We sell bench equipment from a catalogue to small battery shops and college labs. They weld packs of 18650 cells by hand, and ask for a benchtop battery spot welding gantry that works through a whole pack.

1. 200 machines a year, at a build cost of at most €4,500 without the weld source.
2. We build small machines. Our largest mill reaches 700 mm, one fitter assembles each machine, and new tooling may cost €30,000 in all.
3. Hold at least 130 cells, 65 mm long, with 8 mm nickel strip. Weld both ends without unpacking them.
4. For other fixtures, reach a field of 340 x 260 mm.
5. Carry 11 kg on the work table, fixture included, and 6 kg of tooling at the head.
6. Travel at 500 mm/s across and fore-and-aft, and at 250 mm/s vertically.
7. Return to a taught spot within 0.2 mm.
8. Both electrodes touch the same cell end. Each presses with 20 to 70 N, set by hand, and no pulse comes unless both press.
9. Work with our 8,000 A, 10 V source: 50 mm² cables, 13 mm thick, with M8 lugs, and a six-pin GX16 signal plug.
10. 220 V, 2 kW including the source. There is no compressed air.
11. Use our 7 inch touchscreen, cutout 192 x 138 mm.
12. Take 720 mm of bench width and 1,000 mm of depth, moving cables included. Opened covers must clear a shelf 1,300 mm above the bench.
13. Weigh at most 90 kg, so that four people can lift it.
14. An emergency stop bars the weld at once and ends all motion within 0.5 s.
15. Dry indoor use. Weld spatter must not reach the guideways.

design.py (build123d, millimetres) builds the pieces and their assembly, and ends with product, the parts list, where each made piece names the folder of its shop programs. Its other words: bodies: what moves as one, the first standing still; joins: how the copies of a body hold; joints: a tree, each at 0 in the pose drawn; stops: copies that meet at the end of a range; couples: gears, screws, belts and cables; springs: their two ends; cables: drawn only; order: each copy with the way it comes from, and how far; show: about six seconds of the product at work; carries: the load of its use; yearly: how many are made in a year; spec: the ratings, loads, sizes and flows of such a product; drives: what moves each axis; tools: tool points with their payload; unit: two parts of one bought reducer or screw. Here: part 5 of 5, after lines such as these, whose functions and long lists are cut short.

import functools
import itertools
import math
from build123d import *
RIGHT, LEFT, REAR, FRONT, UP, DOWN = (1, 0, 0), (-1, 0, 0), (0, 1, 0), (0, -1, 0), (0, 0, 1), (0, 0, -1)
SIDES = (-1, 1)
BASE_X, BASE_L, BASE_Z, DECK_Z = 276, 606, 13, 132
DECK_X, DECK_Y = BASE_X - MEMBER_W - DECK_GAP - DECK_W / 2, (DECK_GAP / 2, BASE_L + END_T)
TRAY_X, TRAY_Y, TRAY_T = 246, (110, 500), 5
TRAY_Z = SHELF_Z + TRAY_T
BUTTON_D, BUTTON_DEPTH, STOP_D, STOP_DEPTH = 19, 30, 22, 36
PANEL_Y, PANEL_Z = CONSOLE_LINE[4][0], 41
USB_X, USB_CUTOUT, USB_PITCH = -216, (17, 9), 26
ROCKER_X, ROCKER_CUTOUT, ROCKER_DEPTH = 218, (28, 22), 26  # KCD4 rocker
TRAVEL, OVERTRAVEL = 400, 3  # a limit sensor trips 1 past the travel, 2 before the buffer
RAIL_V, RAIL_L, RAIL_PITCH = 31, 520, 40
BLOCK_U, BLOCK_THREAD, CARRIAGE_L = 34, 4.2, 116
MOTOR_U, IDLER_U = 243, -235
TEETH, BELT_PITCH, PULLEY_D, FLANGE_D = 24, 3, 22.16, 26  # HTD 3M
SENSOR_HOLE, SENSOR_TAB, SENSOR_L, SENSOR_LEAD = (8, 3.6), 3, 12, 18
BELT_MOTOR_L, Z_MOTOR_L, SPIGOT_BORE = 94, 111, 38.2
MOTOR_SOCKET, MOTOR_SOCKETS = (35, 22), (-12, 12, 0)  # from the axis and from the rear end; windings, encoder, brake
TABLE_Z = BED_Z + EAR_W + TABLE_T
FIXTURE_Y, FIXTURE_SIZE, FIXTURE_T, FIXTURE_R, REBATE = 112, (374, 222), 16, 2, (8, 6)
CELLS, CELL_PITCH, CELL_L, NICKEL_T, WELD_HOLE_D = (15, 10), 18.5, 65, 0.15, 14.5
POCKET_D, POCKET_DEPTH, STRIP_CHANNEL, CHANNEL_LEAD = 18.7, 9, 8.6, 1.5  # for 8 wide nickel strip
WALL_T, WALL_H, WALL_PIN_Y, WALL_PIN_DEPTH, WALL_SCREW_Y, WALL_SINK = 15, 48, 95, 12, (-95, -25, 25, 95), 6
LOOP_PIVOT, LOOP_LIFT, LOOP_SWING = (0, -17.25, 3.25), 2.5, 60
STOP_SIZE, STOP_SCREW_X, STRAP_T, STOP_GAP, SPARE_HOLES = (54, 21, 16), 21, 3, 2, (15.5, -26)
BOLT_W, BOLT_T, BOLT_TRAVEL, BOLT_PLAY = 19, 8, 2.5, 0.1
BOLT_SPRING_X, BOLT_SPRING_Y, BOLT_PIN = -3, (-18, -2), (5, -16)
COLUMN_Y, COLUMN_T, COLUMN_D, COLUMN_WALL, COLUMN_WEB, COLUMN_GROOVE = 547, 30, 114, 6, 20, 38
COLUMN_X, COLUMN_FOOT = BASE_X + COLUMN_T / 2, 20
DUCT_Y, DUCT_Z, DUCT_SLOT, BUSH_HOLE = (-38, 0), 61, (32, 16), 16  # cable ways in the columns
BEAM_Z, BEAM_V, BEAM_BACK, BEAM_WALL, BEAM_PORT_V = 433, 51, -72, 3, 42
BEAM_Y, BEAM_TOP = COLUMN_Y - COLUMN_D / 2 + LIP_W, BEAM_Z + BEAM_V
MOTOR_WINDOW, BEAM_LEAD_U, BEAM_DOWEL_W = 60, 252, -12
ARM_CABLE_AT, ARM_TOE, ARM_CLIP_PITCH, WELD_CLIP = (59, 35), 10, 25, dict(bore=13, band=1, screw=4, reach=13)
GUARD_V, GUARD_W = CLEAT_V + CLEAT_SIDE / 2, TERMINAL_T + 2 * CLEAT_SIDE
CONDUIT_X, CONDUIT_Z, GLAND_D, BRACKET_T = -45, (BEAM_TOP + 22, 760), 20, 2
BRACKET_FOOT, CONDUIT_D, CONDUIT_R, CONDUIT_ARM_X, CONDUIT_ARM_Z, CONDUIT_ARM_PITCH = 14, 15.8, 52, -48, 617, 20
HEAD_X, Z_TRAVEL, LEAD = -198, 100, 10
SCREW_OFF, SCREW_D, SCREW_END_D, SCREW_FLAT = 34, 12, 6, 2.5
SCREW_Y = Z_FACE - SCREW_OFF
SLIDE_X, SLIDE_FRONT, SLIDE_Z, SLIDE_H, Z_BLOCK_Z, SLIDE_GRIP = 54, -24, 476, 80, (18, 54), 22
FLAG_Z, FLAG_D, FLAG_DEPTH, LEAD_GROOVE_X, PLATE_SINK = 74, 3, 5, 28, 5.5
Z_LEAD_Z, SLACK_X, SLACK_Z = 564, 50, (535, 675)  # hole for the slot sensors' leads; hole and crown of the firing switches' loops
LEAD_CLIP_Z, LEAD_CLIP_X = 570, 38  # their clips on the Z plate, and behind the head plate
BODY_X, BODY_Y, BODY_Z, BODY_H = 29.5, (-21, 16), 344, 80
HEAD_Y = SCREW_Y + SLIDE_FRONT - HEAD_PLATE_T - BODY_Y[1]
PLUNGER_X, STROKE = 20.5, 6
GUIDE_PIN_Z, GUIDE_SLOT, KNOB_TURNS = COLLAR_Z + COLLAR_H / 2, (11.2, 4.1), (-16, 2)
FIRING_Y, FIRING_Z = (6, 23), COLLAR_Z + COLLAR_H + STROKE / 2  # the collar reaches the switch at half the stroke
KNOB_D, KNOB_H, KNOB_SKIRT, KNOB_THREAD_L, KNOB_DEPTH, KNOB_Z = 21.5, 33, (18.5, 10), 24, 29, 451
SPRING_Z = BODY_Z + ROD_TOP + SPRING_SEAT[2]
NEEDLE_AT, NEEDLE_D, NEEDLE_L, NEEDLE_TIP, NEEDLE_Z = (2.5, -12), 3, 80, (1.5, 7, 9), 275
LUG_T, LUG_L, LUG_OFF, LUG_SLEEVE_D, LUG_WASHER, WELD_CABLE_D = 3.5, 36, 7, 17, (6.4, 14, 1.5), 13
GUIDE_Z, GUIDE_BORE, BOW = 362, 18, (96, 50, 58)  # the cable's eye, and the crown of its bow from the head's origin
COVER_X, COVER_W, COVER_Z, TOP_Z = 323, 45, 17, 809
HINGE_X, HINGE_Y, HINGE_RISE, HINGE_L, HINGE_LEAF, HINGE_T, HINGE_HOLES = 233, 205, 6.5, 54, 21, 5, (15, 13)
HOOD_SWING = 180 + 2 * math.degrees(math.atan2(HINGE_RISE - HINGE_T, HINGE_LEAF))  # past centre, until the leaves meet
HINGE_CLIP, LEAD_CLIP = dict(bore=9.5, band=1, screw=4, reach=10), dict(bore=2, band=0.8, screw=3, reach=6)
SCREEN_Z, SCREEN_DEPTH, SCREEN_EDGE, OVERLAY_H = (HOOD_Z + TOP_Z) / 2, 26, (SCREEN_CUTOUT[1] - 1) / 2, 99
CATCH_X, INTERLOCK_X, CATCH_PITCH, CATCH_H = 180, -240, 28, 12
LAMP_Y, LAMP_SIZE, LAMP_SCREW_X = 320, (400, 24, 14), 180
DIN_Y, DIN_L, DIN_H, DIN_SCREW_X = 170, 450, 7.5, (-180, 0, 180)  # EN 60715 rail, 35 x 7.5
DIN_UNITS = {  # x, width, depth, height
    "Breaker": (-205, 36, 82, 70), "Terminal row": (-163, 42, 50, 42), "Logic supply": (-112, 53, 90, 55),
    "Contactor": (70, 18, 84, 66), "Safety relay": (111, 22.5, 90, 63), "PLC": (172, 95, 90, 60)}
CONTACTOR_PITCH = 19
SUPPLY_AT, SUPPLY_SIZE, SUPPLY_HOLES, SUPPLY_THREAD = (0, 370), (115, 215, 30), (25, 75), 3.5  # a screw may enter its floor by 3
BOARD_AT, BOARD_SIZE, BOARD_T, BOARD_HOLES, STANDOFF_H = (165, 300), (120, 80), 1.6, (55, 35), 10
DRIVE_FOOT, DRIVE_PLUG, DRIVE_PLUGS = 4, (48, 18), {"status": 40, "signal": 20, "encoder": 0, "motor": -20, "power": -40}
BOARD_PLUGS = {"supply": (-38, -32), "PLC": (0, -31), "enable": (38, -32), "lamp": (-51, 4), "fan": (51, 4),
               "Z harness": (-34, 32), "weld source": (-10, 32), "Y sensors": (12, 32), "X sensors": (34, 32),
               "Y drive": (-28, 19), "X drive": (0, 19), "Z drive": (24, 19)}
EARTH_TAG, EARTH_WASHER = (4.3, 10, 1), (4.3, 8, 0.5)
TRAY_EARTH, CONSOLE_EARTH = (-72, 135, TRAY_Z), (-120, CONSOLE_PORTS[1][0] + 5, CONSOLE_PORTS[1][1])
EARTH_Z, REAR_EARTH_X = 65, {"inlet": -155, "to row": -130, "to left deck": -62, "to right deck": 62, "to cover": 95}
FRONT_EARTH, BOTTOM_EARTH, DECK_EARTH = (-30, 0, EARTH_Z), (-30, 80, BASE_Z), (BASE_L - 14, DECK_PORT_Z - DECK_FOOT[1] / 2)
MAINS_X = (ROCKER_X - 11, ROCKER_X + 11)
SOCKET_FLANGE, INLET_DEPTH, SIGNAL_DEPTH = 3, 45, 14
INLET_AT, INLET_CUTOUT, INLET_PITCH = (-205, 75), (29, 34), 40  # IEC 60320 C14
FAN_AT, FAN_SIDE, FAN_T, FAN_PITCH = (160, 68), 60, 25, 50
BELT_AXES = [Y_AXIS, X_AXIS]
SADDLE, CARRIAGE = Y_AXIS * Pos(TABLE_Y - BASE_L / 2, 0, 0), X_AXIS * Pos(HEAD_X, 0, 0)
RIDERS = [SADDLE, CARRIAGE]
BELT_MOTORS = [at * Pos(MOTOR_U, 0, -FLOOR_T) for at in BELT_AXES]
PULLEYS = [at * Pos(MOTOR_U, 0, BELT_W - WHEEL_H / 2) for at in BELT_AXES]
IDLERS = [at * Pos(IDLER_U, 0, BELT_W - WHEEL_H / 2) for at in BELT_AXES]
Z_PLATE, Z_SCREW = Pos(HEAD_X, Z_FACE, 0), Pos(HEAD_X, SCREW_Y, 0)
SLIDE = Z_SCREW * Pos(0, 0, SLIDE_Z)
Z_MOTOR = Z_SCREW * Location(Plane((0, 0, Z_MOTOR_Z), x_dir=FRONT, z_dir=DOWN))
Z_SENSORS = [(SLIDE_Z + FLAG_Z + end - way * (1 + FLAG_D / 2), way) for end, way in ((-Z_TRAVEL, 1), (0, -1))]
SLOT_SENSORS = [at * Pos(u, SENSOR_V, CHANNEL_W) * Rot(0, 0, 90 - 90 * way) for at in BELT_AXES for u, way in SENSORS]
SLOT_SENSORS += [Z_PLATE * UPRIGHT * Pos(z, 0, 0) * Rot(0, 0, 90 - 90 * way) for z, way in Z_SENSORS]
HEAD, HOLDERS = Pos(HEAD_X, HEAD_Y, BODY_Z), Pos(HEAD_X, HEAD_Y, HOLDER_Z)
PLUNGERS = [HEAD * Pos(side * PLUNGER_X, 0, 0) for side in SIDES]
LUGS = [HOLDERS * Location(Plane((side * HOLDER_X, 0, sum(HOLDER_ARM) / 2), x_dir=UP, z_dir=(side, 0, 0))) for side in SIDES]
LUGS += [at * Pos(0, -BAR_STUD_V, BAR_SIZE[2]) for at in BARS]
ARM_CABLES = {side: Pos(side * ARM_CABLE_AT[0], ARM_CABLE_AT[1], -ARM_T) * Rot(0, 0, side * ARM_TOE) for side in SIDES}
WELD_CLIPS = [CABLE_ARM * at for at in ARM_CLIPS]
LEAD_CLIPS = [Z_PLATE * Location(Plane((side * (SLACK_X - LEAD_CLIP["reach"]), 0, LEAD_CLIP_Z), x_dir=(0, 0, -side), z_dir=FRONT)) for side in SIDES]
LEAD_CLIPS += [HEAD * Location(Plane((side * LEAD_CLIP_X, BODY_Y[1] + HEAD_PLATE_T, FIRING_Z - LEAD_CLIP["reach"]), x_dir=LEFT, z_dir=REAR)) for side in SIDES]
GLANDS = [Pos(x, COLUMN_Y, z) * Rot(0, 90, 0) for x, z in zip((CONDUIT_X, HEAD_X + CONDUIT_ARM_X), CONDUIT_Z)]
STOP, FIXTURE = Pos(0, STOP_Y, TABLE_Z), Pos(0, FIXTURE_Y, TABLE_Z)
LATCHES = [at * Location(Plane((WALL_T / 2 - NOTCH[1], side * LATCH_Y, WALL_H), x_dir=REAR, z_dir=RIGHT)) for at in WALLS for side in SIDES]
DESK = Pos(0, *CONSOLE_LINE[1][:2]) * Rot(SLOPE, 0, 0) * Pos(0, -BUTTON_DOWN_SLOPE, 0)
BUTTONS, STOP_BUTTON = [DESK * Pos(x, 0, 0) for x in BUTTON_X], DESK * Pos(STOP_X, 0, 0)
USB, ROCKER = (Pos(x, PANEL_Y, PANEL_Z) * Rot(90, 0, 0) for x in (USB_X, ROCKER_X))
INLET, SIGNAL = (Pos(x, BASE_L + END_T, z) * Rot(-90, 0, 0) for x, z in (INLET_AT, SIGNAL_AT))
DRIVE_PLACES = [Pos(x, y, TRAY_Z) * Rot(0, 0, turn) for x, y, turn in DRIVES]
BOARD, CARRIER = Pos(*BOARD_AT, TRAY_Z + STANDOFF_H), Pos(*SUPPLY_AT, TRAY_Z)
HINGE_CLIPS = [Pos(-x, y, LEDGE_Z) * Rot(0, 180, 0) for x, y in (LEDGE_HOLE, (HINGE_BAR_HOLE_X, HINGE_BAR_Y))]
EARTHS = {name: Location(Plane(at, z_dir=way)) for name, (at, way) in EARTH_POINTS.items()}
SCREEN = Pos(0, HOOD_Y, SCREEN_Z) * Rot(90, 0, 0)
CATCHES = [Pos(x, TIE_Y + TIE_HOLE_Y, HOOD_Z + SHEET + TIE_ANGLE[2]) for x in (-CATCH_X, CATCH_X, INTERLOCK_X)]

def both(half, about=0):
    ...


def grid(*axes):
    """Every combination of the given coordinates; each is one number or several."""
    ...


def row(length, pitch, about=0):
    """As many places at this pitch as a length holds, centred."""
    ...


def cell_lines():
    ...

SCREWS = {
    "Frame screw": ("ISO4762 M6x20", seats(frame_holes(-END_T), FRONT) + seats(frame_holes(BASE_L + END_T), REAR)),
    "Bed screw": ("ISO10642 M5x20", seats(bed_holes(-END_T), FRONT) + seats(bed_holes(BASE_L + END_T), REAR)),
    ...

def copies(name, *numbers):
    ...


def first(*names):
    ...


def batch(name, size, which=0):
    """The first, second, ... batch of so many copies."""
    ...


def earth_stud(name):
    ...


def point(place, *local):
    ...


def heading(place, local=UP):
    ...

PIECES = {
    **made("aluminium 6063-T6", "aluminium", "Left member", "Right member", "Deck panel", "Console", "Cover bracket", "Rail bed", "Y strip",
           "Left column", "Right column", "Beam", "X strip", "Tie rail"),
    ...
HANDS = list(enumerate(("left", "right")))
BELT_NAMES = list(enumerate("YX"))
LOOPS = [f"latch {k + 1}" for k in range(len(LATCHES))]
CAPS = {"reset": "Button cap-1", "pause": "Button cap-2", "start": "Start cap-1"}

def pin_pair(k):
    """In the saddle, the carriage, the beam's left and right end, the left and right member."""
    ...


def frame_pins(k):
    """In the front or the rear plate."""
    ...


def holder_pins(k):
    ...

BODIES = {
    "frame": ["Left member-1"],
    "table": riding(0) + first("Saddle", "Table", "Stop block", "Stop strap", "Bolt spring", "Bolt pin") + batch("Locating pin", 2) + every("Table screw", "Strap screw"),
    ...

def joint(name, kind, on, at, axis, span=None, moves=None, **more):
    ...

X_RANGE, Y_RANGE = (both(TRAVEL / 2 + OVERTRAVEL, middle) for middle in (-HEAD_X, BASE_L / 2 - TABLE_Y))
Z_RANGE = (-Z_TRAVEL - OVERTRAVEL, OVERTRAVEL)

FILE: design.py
JOINTS = [
    joint("Y", "slide", "frame", point(SADDLE), REAR, Y_RANGE, "table"),
    joint("X", "slide", "frame", point(CARRIAGE), RIGHT, X_RANGE, "carriage"),
    joint("Z", "slide", "carriage", point(SLIDE), UP, Z_RANGE, "head"),
    *[joint(f"{axis} {wheel}", "hinge", "frame", point(places[k]), heading(places[k])) for k, axis in BELT_NAMES for wheel, places in (("rotor", PULLEYS), ("idler", IDLERS))],
    joint("Z rotor", "hinge", "carriage", point(Z_MOTOR), UP),
    *[joint(f"{hand} plunger", "slide", "head", point(PLUNGERS[k]), UP, (0, STROKE)) for k, hand in HANDS],
    # A knob's range is that of its force scale; turned further up, it comes off for a change of spring
    *[joint(f"{hand} knob", "screw", "head", point(PLUNGERS[k], 0, 0, KNOB_Z - BODY_Z), UP, [360 * turns for turns in KNOB_TURNS], pitch=1) for k, hand in HANDS],
    joint("hood", "hinge", "frame", (0, HINGE_Y, TOP_Z + HINGE_RISE), LEFT, (0, HOOD_SWING), holds_by=["Roof leaf-1", "Hood leaf-1"]),
    joint("bolt", "slide", "table", point(STOP, 0, 0, STOP_SIZE[2]), FRONT, (0, BOLT_TRAVEL)),
    joint("fixture", "slide", "table", point(FIXTURE), UP, (0, 40), comes_out=True, holds_by="hand", after={"bolt": BOLT_TRAVEL}),
    *[joint(name, "turn-slide", "fixture", point(at, *LOOP_PIVOT), UP, {"slide": (0, LOOP_LIFT), "turn": (0, LOOP_SWING)}, about=heading(at, RIGHT),
            holds_by=[f"Latch-{k + 1}", f"Latch loop-{k + 1}"], after={f"{name}.slide": LOOP_LIFT}) for k, (name, at) in enumerate(zip(LOOPS, LATCHES))],
    joint("lid", "slide", "fixture", point(FIXTURE, 0, 0, FIXTURE_T + WALL_H), UP, (0, 20), comes_out=True, holds_by="hand",
          after={f"{name}.{move}": by for name in LOOPS for move, by in (("slide", LOOP_LIFT), ("turn", LOOP_SWING))}),
    *[joint(name, "slide", "frame", point(at), heading(at, DOWN), (0, 1.5)) for name, at in zip(CAPS, BUTTONS)],
    joint("mushroom", "slide", "frame", point(STOP_BUTTON), heading(STOP_BUTTON, DOWN), (0, 4)),  # it latches down, and a twist frees it
    joint("rocker", "hinge", "frame", point(ROCKER), UP, (0, 12)),
]


# ---------------------------------------------------------------- order of assembly

def put(names, way=None, travel=60, **more):
    names = [names] if isinstance(names, str) else names
    return {"put": names, **({"from": list(way), "travel": travel} if way else {}), **more}


def group(name, way, travel, *steps):
    """Built aside, then brought to its place."""
    return [{"group": name, "steps": list(steps)}, put(f"@{name}", way, travel)]


def drive(name, size=None, which=0, only=lambda seat: True, **more):
    """Steps that screw in a batch of these screws, each along its own axis."""
    standard, places = SCREWS[name]
    size, ways = size or len(places), {}
    for copy, seat in zip(batch(name, size, which), places[which * size:]):
        if only(seat):
            ways.setdefault(tuple(heading(seat)), []).append(copy)
    return [put(names, way, int(standard.split("x")[1]) + 5, **more) for way, names in ways.items()]


def rail_screws(name, size, which, blocks, middle, way, reach, shift):
    """Those in the open first; then the blocks are run aside for the rest."""
    covered = lambda seat: abs((seat.position - Vector(middle)).dot(Vector(way))) < reach
    return drive(name, size, which, lambda seat: not covered(seat)) + drive(name, size, which, covered, aside={b: [shift * w for w in way] for b in blocks})


def belt_axis_steps(k):
    axis, n, frame = "YX"[k], k + 1, BELT_AXES[k]
    out, behind, along = heading(frame), heading(frame, DOWN), heading(frame, RIGHT)
    low, high = ([f"Idler inner ring-{m}", f"Idler outer ring-{m}"] for m in (2 * k + 1, 2 * k + 2))
    return [
        put(batch("Rail", 2, k) + batch("Guide block", 4, k), out),
        *rail_screws("Rail screw", 2 * len(row(RAIL_L, RAIL_PITCH)), k, batch("Guide block", 4, k), point(RIDERS[k]), along, CARRIAGE_L / 2 + 5, TRAVEL / 2),
        put(batch("Slot sensor", 3, k), out), *drive("Sensor screw", 6, k),
        *group(f"{axis} motor", behind, 110, put([f"Belt motor-{n}", f"Belt motor shaft-{n}"]), put(f"Pulley-{n}", out), *drive("Pulley screw", 2, k)),
        *drive("Motor screw", 4, k),
        *group(f"{axis} tensioner", out, 60, put(f"Idler fork-{n}"),
               *group(f"{axis} wheel", along, 40, put(f"Idler-{n}"), put(low, behind), put(f"Idler sleeve-{n}", out), put(high, out)),
               put(batch("Idler shim", 2, k), along), put(f"Idler pin-{n}", out)),
        *drive("Fork screw", 2, k),
        put(f"Belt-{n}", in_place="threaded"), put(f"Belt clamp-{n}", out),
        put(("Saddle-1", "Carriage-1")[k], out), *drive("Block screw", 16, k), *drive("Clamp screw", 2, k), put(pin_pair(k), out)]


def earth_steps(*names):
    """Terminals, washers and screws of earth points that face the same way."""
    return [put(list(layer), heading(EARTHS[names[0]]), 15) for layer in zip(*map(earth_stud, names))]


def deck_steps(k, hand):
    return group(f"{hand} deck", REAR, DECK_Y[1] + 20, put(f"Deck panel-{k + 1}"), *earth_steps(f"{hand} deck"), put(f"Deck end-{k + 1}", REAR), *drive("Deck screw", 2, k))


def clip_steps(k):
    return [put(f"Hinge clip-{k + 1}", DOWN), *drive("Hinge clip screw", 1, k)]


def side_cover_steps(k):
    hand, outward, inward = ("Left", "Right")[k], (SIDES[k], 0, 0), (-SIDES[k], 0, 0)
    return group(f"{hand} cover", outward, 120, put(f"{hand} skin-1"), put(f"{hand} band-1", inward), put(f"Cover sole-{k + 1}", DOWN), put(f"Roof ledge-{k + 1}", inward),
                 put(batch("Weld stud", 4, k), inward), put(f"Clinch nut-{k + 1}", FRONT, 20), put(f"Window-{k + 1}", inward, 80),
                 put(batch("Pane washer", 4, k), inward), put(batch("Dome nut", 4, k), inward), *(earth_steps("cover") if k else clip_steps(0)))


def electrode_steps(k):
    n, hand, outward = k + 1, ("Left", "Right")[k], (SIDES[k], 0, 0)
    return [put(f"Insulator-{n}", DOWN), put(f"Cross pin-{n}", outward),
            *group(f"{hand} electrode", DOWN, 60, put(f"{hand} holder-1"), put(holder_pins(k), UP), *([] if k else [put("Insulating leaf-1", RIGHT)])),
            *drive("Holder screw", 2, k), put(f"Needle-{n}", DOWN, 90), put(batch("Pinch sleeve", 2, k), FRONT), *drive("Pinch screw", 2, k),
            put(f"Lug-{n}", outward), put(f"Lug washer-{n}", outward), *drive("Lug screw", 1, k)]


# Nothing is lowered between two fixed faces: the front plate closes the base, and the right column the bridge, each over its pins.
# The base stays open from above until every lead is plugged in; then the deck panels slide in, and the back guard goes on.
ORDER = [
    put("Rear plate-1"), put(frame_pins(1), FRONT), put(first("Mains inlet", "Signal socket"), REAR), *drive("Socket screw"),
    put("Fan-1", FRONT), *drive("Fan screw"), *earth_steps(*REAR_EARTH_X),
    put(first("Left member", "Right member"), FRONT), *drive("Frame screw", 4, 1), put(pin_pair(4), LEFT), put(pin_pair(5), RIGHT),
    *group("Y axis", FRONT, BASE_L + 20, put("Rail bed-1"), *belt_axis_steps(0),
           *group("front post", UP, 60, put("Strip post-1"), put(batch("Buffer", 2), REAR)), *group("rear post", UP, 60, put("Strip post-2"), put(batch("Buffer", 2, 1), FRONT)),
           *drive("Post screw"), *drive("Y tension screw")),
    *drive("Bed screw", 2, 1),
    *group("electrics", FRONT, TRAY_Y[1] + 20, put("Tray-1"), put(["DIN rail-1"] + batch("Stepper drive", 3) + batch("Standoff", 4), UP), *drive("DIN screw"), *drive("Drive screw"),
           *group("supply", UP, 60, put("Supply carrier-1"), put("Motor supply-1", UP), *drive("Supply screw")), *drive("Carrier screw"), *earth_steps("tray"),
           put("Interface board-1", UP), *drive("Board screw"), put(first(*DIN_UNITS) + ["Contactor-2"], UP)),
    *group("front end", FRONT, 40, put("Front plate-1"), put(frame_pins(0), REAR), put(batch("Mains grommet", 2), FRONT), *earth_steps("front plate")),
    *drive("Frame screw", 4), *drive("Bed screw", 2), *drive("Tray screw"),
    *group("bottom", DOWN, 60, put("Bottom panel-1"), put("Clinch nut-3", DOWN), *earth_steps("bottom panel")), *drive("Bottom screw"), put(batch("Foot", 4), DOWN),
    put("Cover bracket-1", LEFT), put("Cover bracket-2", RIGHT), *drive("Bracket screw"),
    *group("console", FRONT, 80, put("Console-1"),
           put(batch("Button", 2) + first("Start button", "Stop switch", "Mushroom") + list(CAPS.values()), heading(DESK)),
           put(batch("Button nut", 3) + ["Stop nut-1"], heading(DESK, DOWN), 45),
           put(first("Rocker switch", "Rocker"), FRONT), put("USB socket-1", REAR), *drive("USB screw"), *earth_steps("console"),
           put("Console cap-1", LEFT), put("Console cap-2", RIGHT), *drive("Port screw")),
    *drive("Console screw"),
    put("Strip end-1", FRONT), put("Strip end-2", REAR), put("Y strip-1", UP), *drive("Strip end screw"),
    put("Table-1", UP), *drive("Table screw"), put(batch("Locating pin", 2) + ["Stop block-1"], UP), put(first("Bolt pin", "Bolt spring"), UP),
    put("Stop bolt-1", UP), put("Stop strap-1", UP), *drive("Strap screw"),

    *group("bridge", LEFT, 60, put("Beam-1"), *belt_axis_steps(1), put(pin_pair(2), LEFT), put(pin_pair(3), RIGHT),
           put("Left column-1", LEFT), *drive("Beam bolt", 4), *drive("X tension screw"),
           put("Cable arm-1", DOWN), *drive("Cable arm screw"), put(batch("Weld clip", 4), DOWN), *drive("Weld clip screw")),
    *drive("Column bolt", 4), put("Right column-1", RIGHT), *drive("Beam bolt", 4, 1), *drive("Column bolt", 4, 1),
    *group("left spacer", FRONT, 60, put("Strip spacer-1"), put(batch("Buffer", 2, 2), RIGHT)), *group("right spacer", FRONT, 60, put("Strip spacer-2"), put(batch("Buffer", 2, 3), LEFT)),
    put("X strip-1", FRONT), *drive("X strip screw"), put(batch("Column cap", 2), UP), *drive("Column cap screw"), put(batch("Grommet", 4) + ["Beam grommet-1"], UP),
    put("Conduit bracket-1", UP), *drive("Conduit screw"), put("Gland-1", RIGHT), put("Gland nut-1", LEFT),

    put("Z plate-1", FRONT), *drive("Z plate screw"), put(batch("Z rail", 2) + batch("Z block", 4), FRONT),
    *rail_screws("Z rail screw", None, 0, batch("Z block", 4), point(SLIDE, 0, 0, sum(Z_BLOCK_Z) / 2), DOWN, SLIDE_H / 2, Z_TRAVEL),
    put(copies("Slot sensor", 7, 8), FRONT), *drive("Sensor screw", 4, 3), put(batch("Lead clip", 2), FRONT), *drive("Lead clip screw", 2),
    *group("Z drive", FRONT, 80, put(first("Ball screw", "Ball nut")), put("Z slide-1", DOWN, 230), *drive("Ball nut screw"), put("Flag pin-1", REAR),
           *group("thrust end", UP, 70, put("Upper support-1"), put("Buffer-10", DOWN), put(first("Thrust inner ring", "Thrust outer ring"), UP),
                  put(["Thrust inner ring-2", "Thrust outer ring-2"], UP), put("Bearing retainer-1", UP), *drive("Retainer screw")),
           put("Bearing spacer-1", UP), put("Lock nut-1", UP),
           *group("tail end", DOWN, 40, put("Lower support-1"), put("Buffer-9", UP), put(first("Tail inner ring", "Tail outer ring"), UP))),
    *drive("Support screw"), *drive("Slide screw"), put("Coupling-1", UP), put("Motor plate-1", UP), *drive("Motor plate screw"),
    put(first("Z motor", "Z motor shaft"), UP), *drive("Motor screw", 4, 2), *drive("Coupling screw"),
    put("Conduit arm-1", REAR), *drive("Conduit arm screw"), put("Gland-2", RIGHT), put("Gland nut-2", LEFT),
    *group("weld head", FRONT, 60, put("Head body-1"), put(copies("Bush", 1, 3), UP, 90), put(batch("Plunger", 2), UP, 110), put(copies("Bush", 2, 4), UP),
           put(batch("Guide pin", 2), FRONT), put(batch("Firing switch", 2), REAR), put(batch("Spring seat", 2), UP),
           put(batch("Spring barrel", 2), UP), *drive("Barrel screw"), put(batch("Weld spring", 2), UP, 90),
           put(batch("Force knob", 2), UP), *electrode_steps(0), *electrode_steps(1), put("Head cover-1", FRONT), *drive("Head cover screw"),
           put("Head plate-1", REAR), *drive("Body screw"), put(batch("Cable guide", 2), FRONT), *drive("Guide screw"),
           put(batch("Lead clip", 2, 1), REAR), *drive("Lead clip screw", 2, 1)),
    *drive("Head plate screw"), put("Z cover-1", FRONT, 100), *drive("Z cover screw"),

    *side_cover_steps(0), *drive("Arm screw", 2), *drive("Rear screw", 3),
    *group("tie rail", RIGHT, 60, put("Tie rail-1"), put(batch("Catch", 2) + ["Hood switch-1"], UP), *drive("Catch screw")), *drive("Tie screw", 1),
    *side_cover_steps(1), *drive("Arm screw", 2, 1), *drive("Rear screw", 3, 1), *drive("Tie screw", 1, 1),
    *group("roof", UP, 220, put("Roof-1"), put("Lamp-1", DOWN), *drive("Lamp screw"),
           put("Terminal plate-1", REAR), *drive("Terminal screw"), put(batch("Terminal bar", 2), REAR), *drive("Bar screw")),
    *drive("Roof screw"), put(copies("Lug", 3, 4), REAR), put(copies("Lug washer", 3, 4), REAR), *drive("Lug screw", 2, 1),
    put(batch("Cable cleat", 2), REAR), put(batch("Cable cleat", 2, 1), REAR), *drive("Cleat screw"), put("Terminal guard-1", REAR), *drive("Guard screw"),
    *group("hood", FRONT, 100, put("Hood-1"), put("Hinge bar-1", DOWN, 20), *clip_steps(1), *earth_steps("hood"), put(first("Screen", "Display"), FRONT),
           put(copies("Screen clamp", 1, 2), UP, 15), put(copies("Screen clamp", 3, 4), DOWN, 15), *drive("Jack screw"),
           put(batch("Hood leaf", 2) + batch("Roof leaf", 2), UP), *drive("Hinge screw", 4, 1)),
    *drive("Hinge screw", 4),
    *[step for k, hand in HANDS for step in deck_steps(k, hand)], *drive("Deck end screw"),
    put("Back guard-1", REAR, 280), *drive("Back guard screw"),
    {"group": "fixture", "steps": [
        put("Fixture floor-1"),
        *group("left wall", UP, 60, put("Fixture wall-1"), put("Handle-1", LEFT), *drive("Handle screw", 2)),
        *group("right wall", UP, 60, put("Fixture wall-2"), put("Handle-2", RIGHT), *drive("Handle screw", 2, 1)),
        *drive("Wall screw"), put(batch("Lid pin", 4), UP), put("Fixture lid-1", UP),
        put(batch("Keeper", 2), LEFT), put(batch("Keeper", 2, 1), RIGHT), *drive("Keeper screw"),
        *[put([f"Latch-{k + 1}", f"Latch loop-{k + 1}"], path=[[0, 0, LOOP_LIFT], [30 * v for v in heading(at)]]) for k, at in enumerate(LATCHES)],
        *drive("Latch screw")]},
    put("@fixture", UP, aside={"Stop bolt-1": [0, -BOLT_TRAVEL, 0]}),
]

JOINS = [
    # TIG seams on the inside of side covers and hood; the studs are discharge welded
    ["Hood-1", "Hinge bar-1", "weld"],
    *[[f"{hand.title()} {onto}-1", other, "weld"] for k, hand in HANDS
      for onto, other in [("skin", f"{hand.title()} band-1"), ("skin", f"Cover sole-{k + 1}"), ("band", f"Roof ledge-{k + 1}"), *grid(["skin"], batch("Weld stud", 4, k))]],
    *[[pin, host, "press"] for host, pins in {
        "Left skin-1": ["Clinch nut-1"], "Right skin-1": ["Clinch nut-2"],
        "Saddle-1": pin_pair(0), "Carriage-1": pin_pair(1), "Beam-1": pin_pair(2) + pin_pair(3),
        "Front plate-1": frame_pins(0), "Rear plate-1": frame_pins(1), "Bottom panel-1": ["Clinch nut-3"],
        "Left holder-1": holder_pins(0), "Right holder-1": holder_pins(1), "Insulator-1": ["Plunger-1"], "Insulator-2": ["Plunger-2"],
        "Left member-1": pin_pair(4), "Right member-1": pin_pair(5), "Table-1": batch("Locating pin", 2), "Stop block-1": ["Bolt pin-1"],
        "Z slide-1": ["Flag pin-1"], "Head body-1": batch("Bush", 4), "Lower support-1": ["Tail outer ring-1"], "Upper support-1": batch("Thrust outer ring", 2),
        "Ball screw-1": ["Tail inner ring-1"]}.items() for pin in pins],
    *[[pin, f"{host}-{k + 1}", "press"] for k in (0, 1) for host, name, count in (
        ("Fixture wall", "Lid pin", 2), ("Idler", "Idler outer ring", 2), ("Idler fork", "Idler pin", 1), ("Plunger", "Guide pin", 1), ("Plunger", "Cross pin", 1))
      for pin in batch(name, count, k)],
    *[[f"Needle-{k + 1}", f"{hand.title()} holder-1", "clamp"] for k, hand in HANDS],
    *[[clip, "Screen-1", "clamp"] for clip in batch("Screen clamp", 4)],
    *[[unit, "DIN rail-1", "snap"] for unit in first(*DIN_UNITS) + ["Contactor-2"]],
    *[[bush, "Front plate-1", "snap"] for bush in batch("Mains grommet", 2)],
    ["Insulating leaf-1", "Left holder-1", "glue"],
    *[[bush, f"Column cap-{k + 1}", "snap"] for k in (0, 1) for bush in batch("Grommet", 2, k)],
    ["Beam grommet-1", "Beam-1", "snap"], ["Rocker switch-1", "Console-1", "snap"],
]


# ---------------------------------------------------------------- cables

def cable(d, *corners, body="frame", finish="grey rubber"):
    """A cable along these corners, each rounded to 3.2 diameters. A body's name among them hands the rest to that body."""
    owned = []
    for corner in corners:
        if isinstance(corner, str):
            body = corner
        else:
            owned.append((body, Vector(*corner)))
    ways = [(b - a).normalized() for (_, a), (_, b) in zip(owned, owned[1:])]
    through = [(*owned[0], ways[0])]
    for (owner, at), before, after in zip(owned[1:], ways, ways[1:]):
        back = 3.2 * d * math.tan(math.radians(before.get_angle(after)) / 2)
        through += [(owner, at - before * back, before), (owner, at + after * back, after)][:1 + (back > 0.1)]
    through.append((*owned[-1], ways[-1]))
    return {"d": d, "finish": finish, "through": [[owner, [round(v, 1) for v in at], [round(v, 3) for v in way]] for owner, at, way in through]}


def hose(d, *through):
    """A thick cable that hangs free between points (body, place, direction)."""
    return {"d": d, "finish": "black rubber", "through": [[body, list(at), [round(v, 3) for v in Vector(*way).normalized()]] for body, at, way in through]}


def terminal(unit, side, dx, z, lane, *level):
    """From a terminal in the front (-1) or rear (1) of a unit on the DIN rail, straight out to y = lane, and up to a level if there is one."""
    x, _, depth, _ = DIN_UNITS[unit]
    return [(x + dx, DIN_Y + side * depth / 2, z), *grid(x + dx, lane, (z, *level))]


def earth_tag(name, way, reach):
    """From the rim of an earth terminal, outward."""
    middle = Vector(point(EARTHS[name], 0, 0, 1.8))
    return [tuple(middle + Vector(way) * out) for out in (EARTH_TAG[1] / 2, reach)]


def clipped(at, clip, along, across=0):
    """Points on the line of a P-clip's eye."""
    return [point(at, x, clip["reach"] + across, clip["bore"] / 2 + clip["band"]) for x in along]


def drive_plug(axis, name, reach, z):
    """From a drive's plug, out and up to the height z."""
    at, (x, height), y = DRIVE_PLACES["YXZ".index(axis)], DRIVE_PLUG, DRIVE_PLUGS[name]
    return [point(at, x, y, height), point(at, x + reach, y, height), point(at, x + reach, y, z - TRAY_Z)]


def board_plug(name, z):
    return [point(BOARD, *BOARD_PLUGS[name], BOARD_T), point(BOARD, *BOARD_PLUGS[name], z - BOARD.position.Z)]


def motor_plug(at, length, socket, reach):
    x, y, z = -MOTOR_SOCKET[0], MOTOR_SOCKETS[socket], MOTOR_SOCKET[1] - length
    return [point(at, x - reach, y, z), point(at, x, y, z)]


def riser(side, duct, dx, dy, z, top):
    """From inside the base through a side member and up one duct of its column."""
    x, y = side * COLUMN_X + dx, COLUMN_Y + DUCT_Y[duct] + dy
    return [(side * (TRAY_X - 26), y, z), (x, y, z), (x, y, top)]


def sensor_lead(number, drop):
    """Out of a slot sensor of the belt axes and down through the floor."""
    return [point(SLOT_SENSORS[number], x, 0, z) for x, z in ((SENSOR_L, 2), (SENSOR_LEAD + 1, 2), (SENSOR_LEAD + 1, -drop))]


def link(d, start, end, **more):
    return cable(d, *start, *end[::-1], **more)


def wire_pair(*corners):
    """A red and a black wire, side by side."""
    return [cable(1.5, *([v + shift for v in corner] for corner in corners), finish=f"{colour} rubber") for shift, colour in zip(both(0.55), ("red", "black"))]


MAINS, POWER, EARTH = (dict(finish=f"{colour} rubber") for colour in ("black", "red", "green"))
SUPPLY_Y = SUPPLY_AT[1] - SUPPLY_SIZE[1] / 2
IN_CONDUIT = [(0, 3.4), (-3, -2), (3, -2)]  # the three cables of the Z harness, side by side


def into_conduit(k):
    across, up = IN_CONDUIT[k]
    return [*riser(-1, 1, -up, across, DUCT_Z - 6 + 2 * up, CONDUIT_Z[0] + up), (CONDUIT_X + 8, COLUMN_Y + across, CONDUIT_Z[0] + up)]


def out_of_conduit(k, reach):
    across, up = IN_CONDUIT[k]
    return [point(GLANDS[1], -up, across, z) for z in (8, -reach)]


def z_motor_lead(d, k):
    start, end = out_of_conduit(k, (36, 28, 44)[k]), motor_plug(Z_MOTOR, Z_MOTOR_L, k, (36, 20, 28)[k])
    return cable(d, *start, (start[1][0], end[0][1], start[1][2]), *end, body="carriage")


def firing_lead(k):
    """Through the Z plate, in a loop that rolls with the slide, and down the slide's groove."""
    side, groove = SIDES[k], SLIDE_FRONT + 4
    way = [(-68, 88, 650), (-62, 60, SLACK_Z[0]), *grid(side * SLACK_X, (36, -3), SLACK_Z[0])]
    crown = grid(side * SLACK_X, (-4, groove - SCREW_OFF), SLACK_Z[1])
    return cable(2, *out_of_conduit(2, 20), *(point(Z_PLATE, *at) for at in way), *clipped(LEAD_CLIPS[k], LEAD_CLIP, both(-8 * side)),
                 "head", *(point(Z_PLATE, *at) for at in crown), *(point(SLIDE, side * LEAD_GROOVE_X, groove, z) for z in (SLIDE_H + 5, -30)),
                 point(SLIDE, side * SLACK_X, groove, -65), *clipped(LEAD_CLIPS[2 + k], LEAD_CLIP, (side * (LEAD_CLIP_X - SLACK_X), side * 6)),
                 *(point(PLUNGERS[k], 0, y, FIRING_Z) for y in (SCREW_Y + groove + 1.5 - HEAD_Y, FIRING_Y[1])), body="carriage")


def to_screen(x, across, socket):
    """Along the hinge line, in a bight between two clips that lets the hood swing right over."""
    fixed, moving = (clipped(at, HINGE_CLIP, (15, -25), across) for at in HINGE_CLIPS)
    return [(x, fixed[0][1], 785), *fixed, (-145, 225 + across, 757), "hood", *moving, *(point(SCREEN, socket, 30, -SCREEN_DEPTH - out) for out in (24, 0))]

def weld_cable(k, hand, *hanging):
    """A bow beside the head takes the Z travel, alike on both sides; a loop from the cable arm to the cleat takes the X travel."""
    side, rear = SIDES[k], WELD_CLIP["screw"] + 1
    clamped = [clipped(at, WELD_CLIP, [side * end])[0] for at, end in zip(WELD_CLIPS[2 * k:], both(rear))]
    return hose(WELD_CABLE_D, (f"{hand} plunger", point(LUGS[k], LUG_L, 0, LUG_OFF), UP), ("head", point(HEAD, side * BOW[0], *BOW[1:]), (0.15 * side, 1, -0.15)),
                *(("carriage", at, heading(ARM_CABLES[side], REAR)) for at in clamped), *hanging,
                *(("frame", point(LUGS[2 + k], down, 0, LUG_OFF), UP) for down in (GUARD_V, LUG_L)))


# Rails and circuits
#   220 V, 6 A: fused filter inlet > two-pole breaker > rocker > terminal row > logic supply, and through two contactors in series > motor supply,
#     which limits its own inrush. Mains stays in base and console.
#   Earth: the inlet has a stud to itself on the rear plate. Four more studs there lead to each deck panel, to the right cover and on to the hood,
#     and to the terminal row > tray, front plate, bottom panel, console and supplies. A deck's lead lets it slide out until its stud is in the open.
#   48 V, 7.3 A: motor supply > three stepper drives (7 A peak) > 4 x 0.75 mm2 motor cables; each encoder has its own cable to its drive.
#   24 V, 2.5 A: logic supply > PLC, safety relay and interface board; the board (1.5 A fuse) feeds sensors, fan and lamp, the PLC's serial cable the screen.
#   PLC outputs: pulse and direction to each drive; the start button's lamp; the board's relays K1 (Z brake) and K2 (weld trigger, at the signal socket).
#   PLC inputs, 17: start and pause; through the board, three slot sensors each on Y and X, two on Z, two firing switches, the weld source's good and fault,
#     SAFE (the safety relay is closed), READY (all three drives are powered and without alarm) and IN_PLACE (all three are in position).
#   Drive alarms: each drive's status cable goes to the board, where the three alarm outputs in series make READY and hold K3. K1 and K2 are fed from SAFE
#     through K3, so a drive that trips, is dead or is still starting shuts the brake and bars the weld. Z goes down only on IN_PLACE.
#   Stop, category 1: mushroom and hood switch > safety relay. Its instant contact drops SAFE: brake shut, no weld, and the PLC ends the cycle and brakes
#     X and Y (0.17 s and 42 from full speed). Its delayed contacts drop both contactors 0.3 s later.
#   Reset: the reset button, in series with both contactors' mirror contacts, goes to the safety relay's monitored reset input. Freeing the mushroom or
#     shutting the hood restores nothing, and a welded contactor bars the reset. After a reset the PLC waits for start, and homes first.
#   Weld, 8,000 A pulses at about 10 V: external source > upper cleat > terminal bars under their guard > two 50 mm2 cables > holders > needles.
#     The cables, 1.8 m together, have 0.7 milliohm and take 5.6 V of that.
# Ties hold the fixed runs together, and small plugs join the sensors' leads to their harness; neither is drawn
CABLES = [
    cable(7, point(INLET, 0, 0, -INLET_DEPTH), *terminal("Breaker", 1, 0, INLET_AT[1], 235)[::-1], **MAINS),
    *[link(6, terminal(unit, -1, dx, PANEL_Z, lane), grid(x, (PANEL_Y + ROCKER_DEPTH, lane), PANEL_Z), **MAINS)
      for x, (unit, dx, lane) in zip(MAINS_X, (("Breaker", 0, 45), ("Terminal row", -12, 58)))],
    link(5, terminal("Terminal row", -1, 4, 52, 100), terminal("Logic supply", -1, -14, 52, 100), **MAINS),
    link(6, terminal("Terminal row", 1, -9, 42, 228), grid(-38, (SUPPLY_Y, 228), 42), **MAINS),  # neutral and earth
    link(3, terminal("Terminal row", 1, 3, 50, 224), terminal("Contactor", 1, 0, 50, 224), **MAINS),  # live
    link(2.5, *(terminal("Contactor", -1, dx, 42, 116) for dx in (0, CONTACTOR_PITCH)), **MAINS),
    link(3, terminal("Contactor", 1, CONTACTOR_PITCH, 40, 234), grid(-28, (SUPPLY_Y, 234), 40), **MAINS),

    link(3, [point(INLET, 10, 10, -INLET_DEPTH - out) for out in (0, 16)], [*earth_tag("inlet", LEFT, 20), (-175, 555, EARTH_Z)], **EARTH),
    link(3, earth_tag("to row", UP, 19), [*terminal("Terminal row", 1, 12, 58, 225), (-151, 240, 84)], **EARTH),
    link(3, terminal("Terminal row", -1, 16, 40, 116), earth_tag("tray", FRONT, 19), **EARTH),
    link(3, [*terminal("Terminal row", -1, 8, 62, 30), (-155, -20, CONSOLE_EARTH[2])], earth_tag("console", LEFT, 35), **EARTH),
    link(3, [*terminal("Terminal row", -1, 16, 62, 30), (-50, 30, EARTH_Z)], earth_tag("front plate", LEFT, 20), **EARTH),
    link(3, terminal("Terminal row", -1, 8, 40, BOTTOM_EARTH[1]), earth_tag("bottom panel", LEFT, 25), **EARTH),
    *[link(3, [*earth_tag(f"to {hand} deck", DOWN, 20), (REAR_EARTH_X[f"to {hand} deck"], DECK_EARTH[0] - 60, EARTH_Z - 20)], earth_tag(f"{hand} deck", FRONT, 60), **EARTH)
      for _, hand in HANDS],
    cable(3, *earth_tag("to cover", RIGHT, 19), (114, 513.5, 66), *riser(1, 0, 0, 4.5, 66, 530), (COLUMN_X, 470, 795), (COLUMN_X, 330, 795),
          *earth_tag("cover", REAR, 30)[::-1], **EARTH),
    cable(3, *earth_tag("cover", LEFT, 25), (150, 215, 760), "hood", *earth_tag("hood", RIGHT, 25)[::-1], **EARTH),

    *[link(4, [*grid(x, (SUPPLY_Y, 246), 46), (x, 246, z)], drive_plug(axis, "power", 15, z), **POWER) for axis, x, z in (("Y", 19, 73), ("X", 38, 73), ("Z", 28, 73))],
    *[link(3, drive_plug(axis, "status", 15, z), board_plug(f"{axis} drive", z)) for axis, z in (("Y", 68), ("X", 68), ("Z", 78))],
    *[link(4, terminal("PLC", 1, dx, 62, 230, 89), drive_plug(axis, "signal", 15, 89)) for axis, dx in (("Y", -42), ("X", -16), ("Z", -32))],
    *[cable(5, *drive_plug("Y", name, 40, 83), (*plug[0][:2], 83), *plug)
      for name, plug in zip(("motor", "encoder"), (motor_plug(BELT_MOTORS[0], BELT_MOTOR_L, k, 18) for k in (0, 1)))],
    *[cable(5, *drive_plug("X", name, 30 + 12 * k, 0)[:2], (112 - 12 * k, COLUMN_Y + dy, 52), *riser(1, 1, 0, dy, 52, 528 - 8 * k), (COLUMN_X, 589, 528 - 8 * k),
            (*motor_plug(BELT_MOTORS[1], BELT_MOTOR_L, k, 36 - 12 * k)[0][:2], 528 - 8 * k), *motor_plug(BELT_MOTORS[1], BELT_MOTOR_L, k, 36 - 12 * k))
      for k, (name, dy) in enumerate((("motor", -3), ("encoder", 3)))],
    *[cable(5, *drive_plug("Z", name, 44 - 12 * k, 0)[:2], (-98 - 12 * k, *into_conduit(k)[0][1:]), *into_conduit(k)) for k, name in enumerate(("motor", "encoder"))],
    cable(5, *board_plug("Z harness", 95), (-80, 490, 95), (-80, *into_conduit(2)[0][1:]), *into_conduit(2)),
    hose(CONDUIT_D, *(("frame", point(GLANDS[0], 0, 0, z), RIGHT) for z in (8, 24)), ("frame", point(GLANDS[0], -CONDUIT_R, 0, 24 + CONDUIT_R), UP),
         ("carriage", point(GLANDS[1], CONDUIT_R, 0, 24 + CONDUIT_R), UP), *(("carriage", point(GLANDS[1], 0, 0, z), LEFT) for z in (24, 8))),
    z_motor_lead(5, 0), z_motor_lead(5, 1), z_motor_lead(3, 2), firing_lead(0), firing_lead(1),
    *[cable(2, *out_of_conduit(2, 20), *(point(Z_PLATE, *at) for at in ((-68, 94, 650), (-40, 50, Z_LEAD_Z), (x, 30, Z_LEAD_Z), (x, -2, Z_LEAD_Z), (x * 4.4, -2, Z_LEAD_Z - 5),
            (x * 4.4, -2, z + way * 26), (0, -2, z + way * 26), (0, -2, z + way * SENSOR_L))), body="carriage") for (z, way), x in zip(Z_SENSORS, both(3))],

    link(4, terminal("Logic supply", -1, 14, 62, 108), terminal("PLC", -1, -42, 62, 108), **POWER),
    link(4, terminal("Logic supply", -1, 6, 50, 100), terminal("Safety relay", -1, -5, 50, 100), **POWER),
    link(4, terminal("Logic supply", 1, 14, 66, 250), board_plug("supply", 66), **POWER),
    link(4, terminal("Safety relay", 1, 4, 55, 244), board_plug("enable", 55), **POWER),
    *[link(3, terminal("Safety relay", -1, 4, z, 108), terminal("Contactor", -1, dx, z, 108), **POWER) for dx, z in ((0, 68), (CONTACTOR_PITCH, 56))],  # coil and mirror contact
    link(7, terminal("PLC", 1, BOARD_AT[0] - DIN_UNITS["PLC"][0], 72, 0)[:1], board_plug("PLC", 72)),
    *[wire for at, depth, unit, dx, z in (
        (BUTTONS[0], BUTTON_DEPTH, "Safety relay", -8, 73), (BUTTONS[1], BUTTON_DEPTH, "PLC", -15, 73),  # reset, pause
        *((BUTTONS[2] * Pos(dx, 0, 0), BUTTON_DEPTH, "PLC", 25 + dx, 73) for dx in both(4)),  # contact and lamp
        *((STOP_BUTTON * Pos(dx, 0, 0), STOP_DEPTH, "Safety relay", dx, 77) for dx in both(4)))
      for wire in wire_pair(point(at, 0, 0, -depth), point(at, 0, 0, -depth - 10), (at.position.X, 25, z), *terminal(unit, -1, dx, z, 90)[::-1])],
    *[link(2, sensor_lead(k, 11), board_plug("Y sensors", 106)) for k in range(3)],
    *[cable(2, *sensor_lead(3 + k, 34 + 2 * k), *grid((MOTOR_U - 42, BEAM_LEAD_U), COLUMN_Y + 2 * k - 2, BEAM_Z + 38), (BEAM_LEAD_U, COLUMN_Y, BEAM_TOP + 6)) for k in range(3)],
    cable(5, *board_plug("X sensors", 80), (180, 474, 80), (180, 507, 56), *riser(1, 0, 0, -2, 56, 512), (BEAM_LEAD_U, COLUMN_Y, 512), (BEAM_LEAD_U, COLUMN_Y, BEAM_TOP + 6)),
    cable(5, *board_plug("weld source", 101), (-60, 505, 101), point(SIGNAL, 0, 0, -SIGNAL_DEPTH - 30), point(SIGNAL, 0, 0, -SIGNAL_DEPTH)),
    *wire_pair(*board_plug("fan", 76), (238, 350, 76), (238, BASE_L - 12, 76), (FAN_AT[0] + FAN_SIDE / 2, BASE_L - 12, 76)),

    # Up the left column's front duct: screen, USB, lamp and hood switch
    *[cable(d, *start, *riser(-1, 0, dx, dy, z, 505), (-COLUMN_X + dx, 478 + dy, 560), (-COLUMN_X + dx, 470 + dy, 780 + dy), *end, **MAINS) for d, start, dx, dy, z, end in (
        (5, [*terminal("PLC", 1, 20, 62, 232, 95), (-185, 470, 95), (-185, 506, 58)], -3, -2.5, 58, to_screen(-3 - COLUMN_X, -2, -55)),
        (4, [point(USB, 0, 0, -ROCKER_DEPTH), (USB_X, 20, PANEL_Z), (-238, 80, 90), (-238, 430, 90), (-194, 474, 90), (-194, 506, 64)], 2.5, -3, 64,
         to_screen(2.5 - COLUMN_X, 2.5, -35)),
        (3, [*board_plug("lamp", 95), (-172, 478, 95), (-172, 512, 54)], 3, 3, 54,
         [(-COLUMN_X + 3, LAMP_Y, 795), (-225, LAMP_Y, 800), (-LAMP_SIZE[0] / 2, LAMP_Y, 800)]),
        (3, [*terminal("Safety relay", 1, -4, 76, 226, 101), (-162, 484, 101), (-162, 516, 50)], -3, 3, 50,
         [(-COLUMN_X - 10, 300, 783), (-COLUMN_X - 10, 300, 600), point(CATCHES[2], 0, 0, 50), point(CATCHES[2], 0, 0, CATCH_H)]))],

    # The weld cables' loops, 540 and 710 long, swing behind the beam and want 230 of room behind the covers. Over the whole X travel
    # they bend on about six diameters or more, and stay 50 above the fixture's lid
    weld_cable(0, "left", ("frame", (-85, 665, 400), (1, 0.1, 0.65))),
    weld_cable(1, "right", ("frame", (-40, 660, 338), (1, 0.05, -0.1)), ("frame", (165, 637, 368), (1, -0.05, 0.7))),
]


def weld_cycle(column, line, seconds):
    """Brings a cell under the needles, presses them on it until the firing switches trip, and lifts them over the lid."""
    xs, ys = cell_lines()
    touch = TABLE_Z + FIXTURE_T - POCKET_DEPTH + CELL_L + 2 * NICKEL_T - NEEDLE_Z
    press = lambda by: {"Z": touch - by, "left plunger": by, "right plunger": by}
    return [{"move": {"X": xs[column] - HEAD_X, "Y": HEAD_Y + NEEDLE_AT[1] - FIXTURE_Y - ys[line]}, "seconds": seconds},
            {"move": press(0), "seconds": 0.15}, {"move": press(STROKE / 2 + 1), "seconds": 0.1}, {"move": press(0), "seconds": 0.1}, {"move": {"Z": -10}, "seconds": 0.15}]


product = {
    "name": "Benchtop battery spot welding gantry",
    "yearly": 200,
    "pieces": PIECES,
    "bodies": BODIES,
    "joins": JOINS,
    "joints": JOINTS,
    "stops": [
        *[{"joint": axis, "at": end, "between": [rider, buffer]}
          for axis, span, rider, numbers in (("Y", Y_RANGE, "Saddle-1", (1, 3)), ("X", X_RANGE, "Carriage-1", (5, 7)), ("Z", Z_RANGE, "Z slide-1", (9, 10)))
          for end, buffer in zip(span, copies("Buffer", *numbers))],
        *[{"joint": f"{hand} plunger", "at": 0, "between": [f"Plunger-{k + 1}", f"Bush-{2 * k + 1}"]} for k, hand in HANDS],
        *[{"joint": f"{hand} plunger", "at": STROKE, "between": [f"Insulator-{k + 1}", "Head body-1"]} for k, hand in HANDS],
        *[{"joint": "bolt", "at": end, "between": ["Stop bolt-1", "Bolt pin-1"]} for end in (0, BOLT_TRAVEL)],
        {"joint": "hood", "at": 0, "between": ["Hood-1", "Catch-1"]}, {"joint": "hood", "at": HOOD_SWING, "between": ["Hood leaf-1", "Roof leaf-1"]}],
    "couples": [
        # A belt clamp is no wheel: it rides on the belt's straight run, 72 for each turn of the pulley
        *[{"follows": f"{axis} rotor", "drive": axis, "ratio": -360 / (TEETH * BELT_PITCH), "between": [f"Pulley-{k + 1}", f"Belt clamp-{k + 1}"], "belt": f"Belt-{k + 1}"} for k, axis in BELT_NAMES],
        *[{"follows": f"{axis} idler", "drive": f"{axis} rotor", "between": [f"Idler-{k + 1}", f"Pulley-{k + 1}"], "belt": f"Belt-{k + 1}"} for k, axis in BELT_NAMES],
        {"follows": "Z rotor", "drive": "Z", "ratio": -360 / LEAD, "between": ["Ball screw-1", "Ball nut-1"], "unit": True}],
    "springs": [
        *[{"copy": f"Weld spring-{k + 1}", "from": [f"{hand} plunger", point(PLUNGERS[k], 0, 0, SPRING_Z - BODY_Z)],
           "to": [f"{hand} knob", point(PLUNGERS[k], 0, 0, KNOB_Z + KNOB_DEPTH - BODY_Z)]} for k, hand in HANDS],
        {"copy": "Bolt spring-1", **{end: [body, point(STOP, BOLT_SPRING_X, y, STOP_SIZE[2])] for end, body, y in zip(("from", "to"), ("table", "bolt"), BOLT_SPRING_Y)}}],
    # Belts: 0.7 and 2 N m on a pitch radius of 11.46. Ball screw: 0.35 and 1.2 N m on a lead of 10, at 90%.
    # Each belt run is set to 35 N, which puts 70 N on the motor's shaft; ramps of 3 m/s2 ask 43 N for the full table. The peak comes only in a stall.
    "drives": [
        *[{"joint": axis, "by": [f"Belt motor-{k + 1}", f"Belt motor shaft-{k + 1}"], "rated": 61, "peak": 174, "speed": 500} for k, axis in BELT_NAMES],
        {"joint": "Z", "by": ["Z motor-1", "Z motor shaft-1"], "rated": 198, "peak": 678, "speed": 250, "brake": True}],
    "tools": [{"on": "Head plate-1", "at": [HEAD_X, HEAD_Y + NEEDLE_AT[1], NEEDLE_Z], "payload_kg": 6}, {"on": "Table-1", "at": point(FIXTURE), "payload_kg": 11}],
    "cables": CABLES,
    "order": ORDER,
    "show": [*weld_cycle(0, -1, 0.8), *weld_cycle(1, -1, 0.2), *weld_cycle(2, -1, 0.2), *weld_cycle(-1, -1, 0.7), *weld_cycle(-1, 0, 0.6), *weld_cycle(-2, 0, 0.2),
             {"move": {"X": 0, "Y": 0, "Z": 0}, "seconds": 1}],
    "carries": [{"on": ["Table-1"], "newtons": 300}],  # 11 kg of work, and both needles at their full stroke's 97 N
    "spec": {"size": [630, 925, None], "grams": 83400, "volts": 220, "watts": 2000},
}
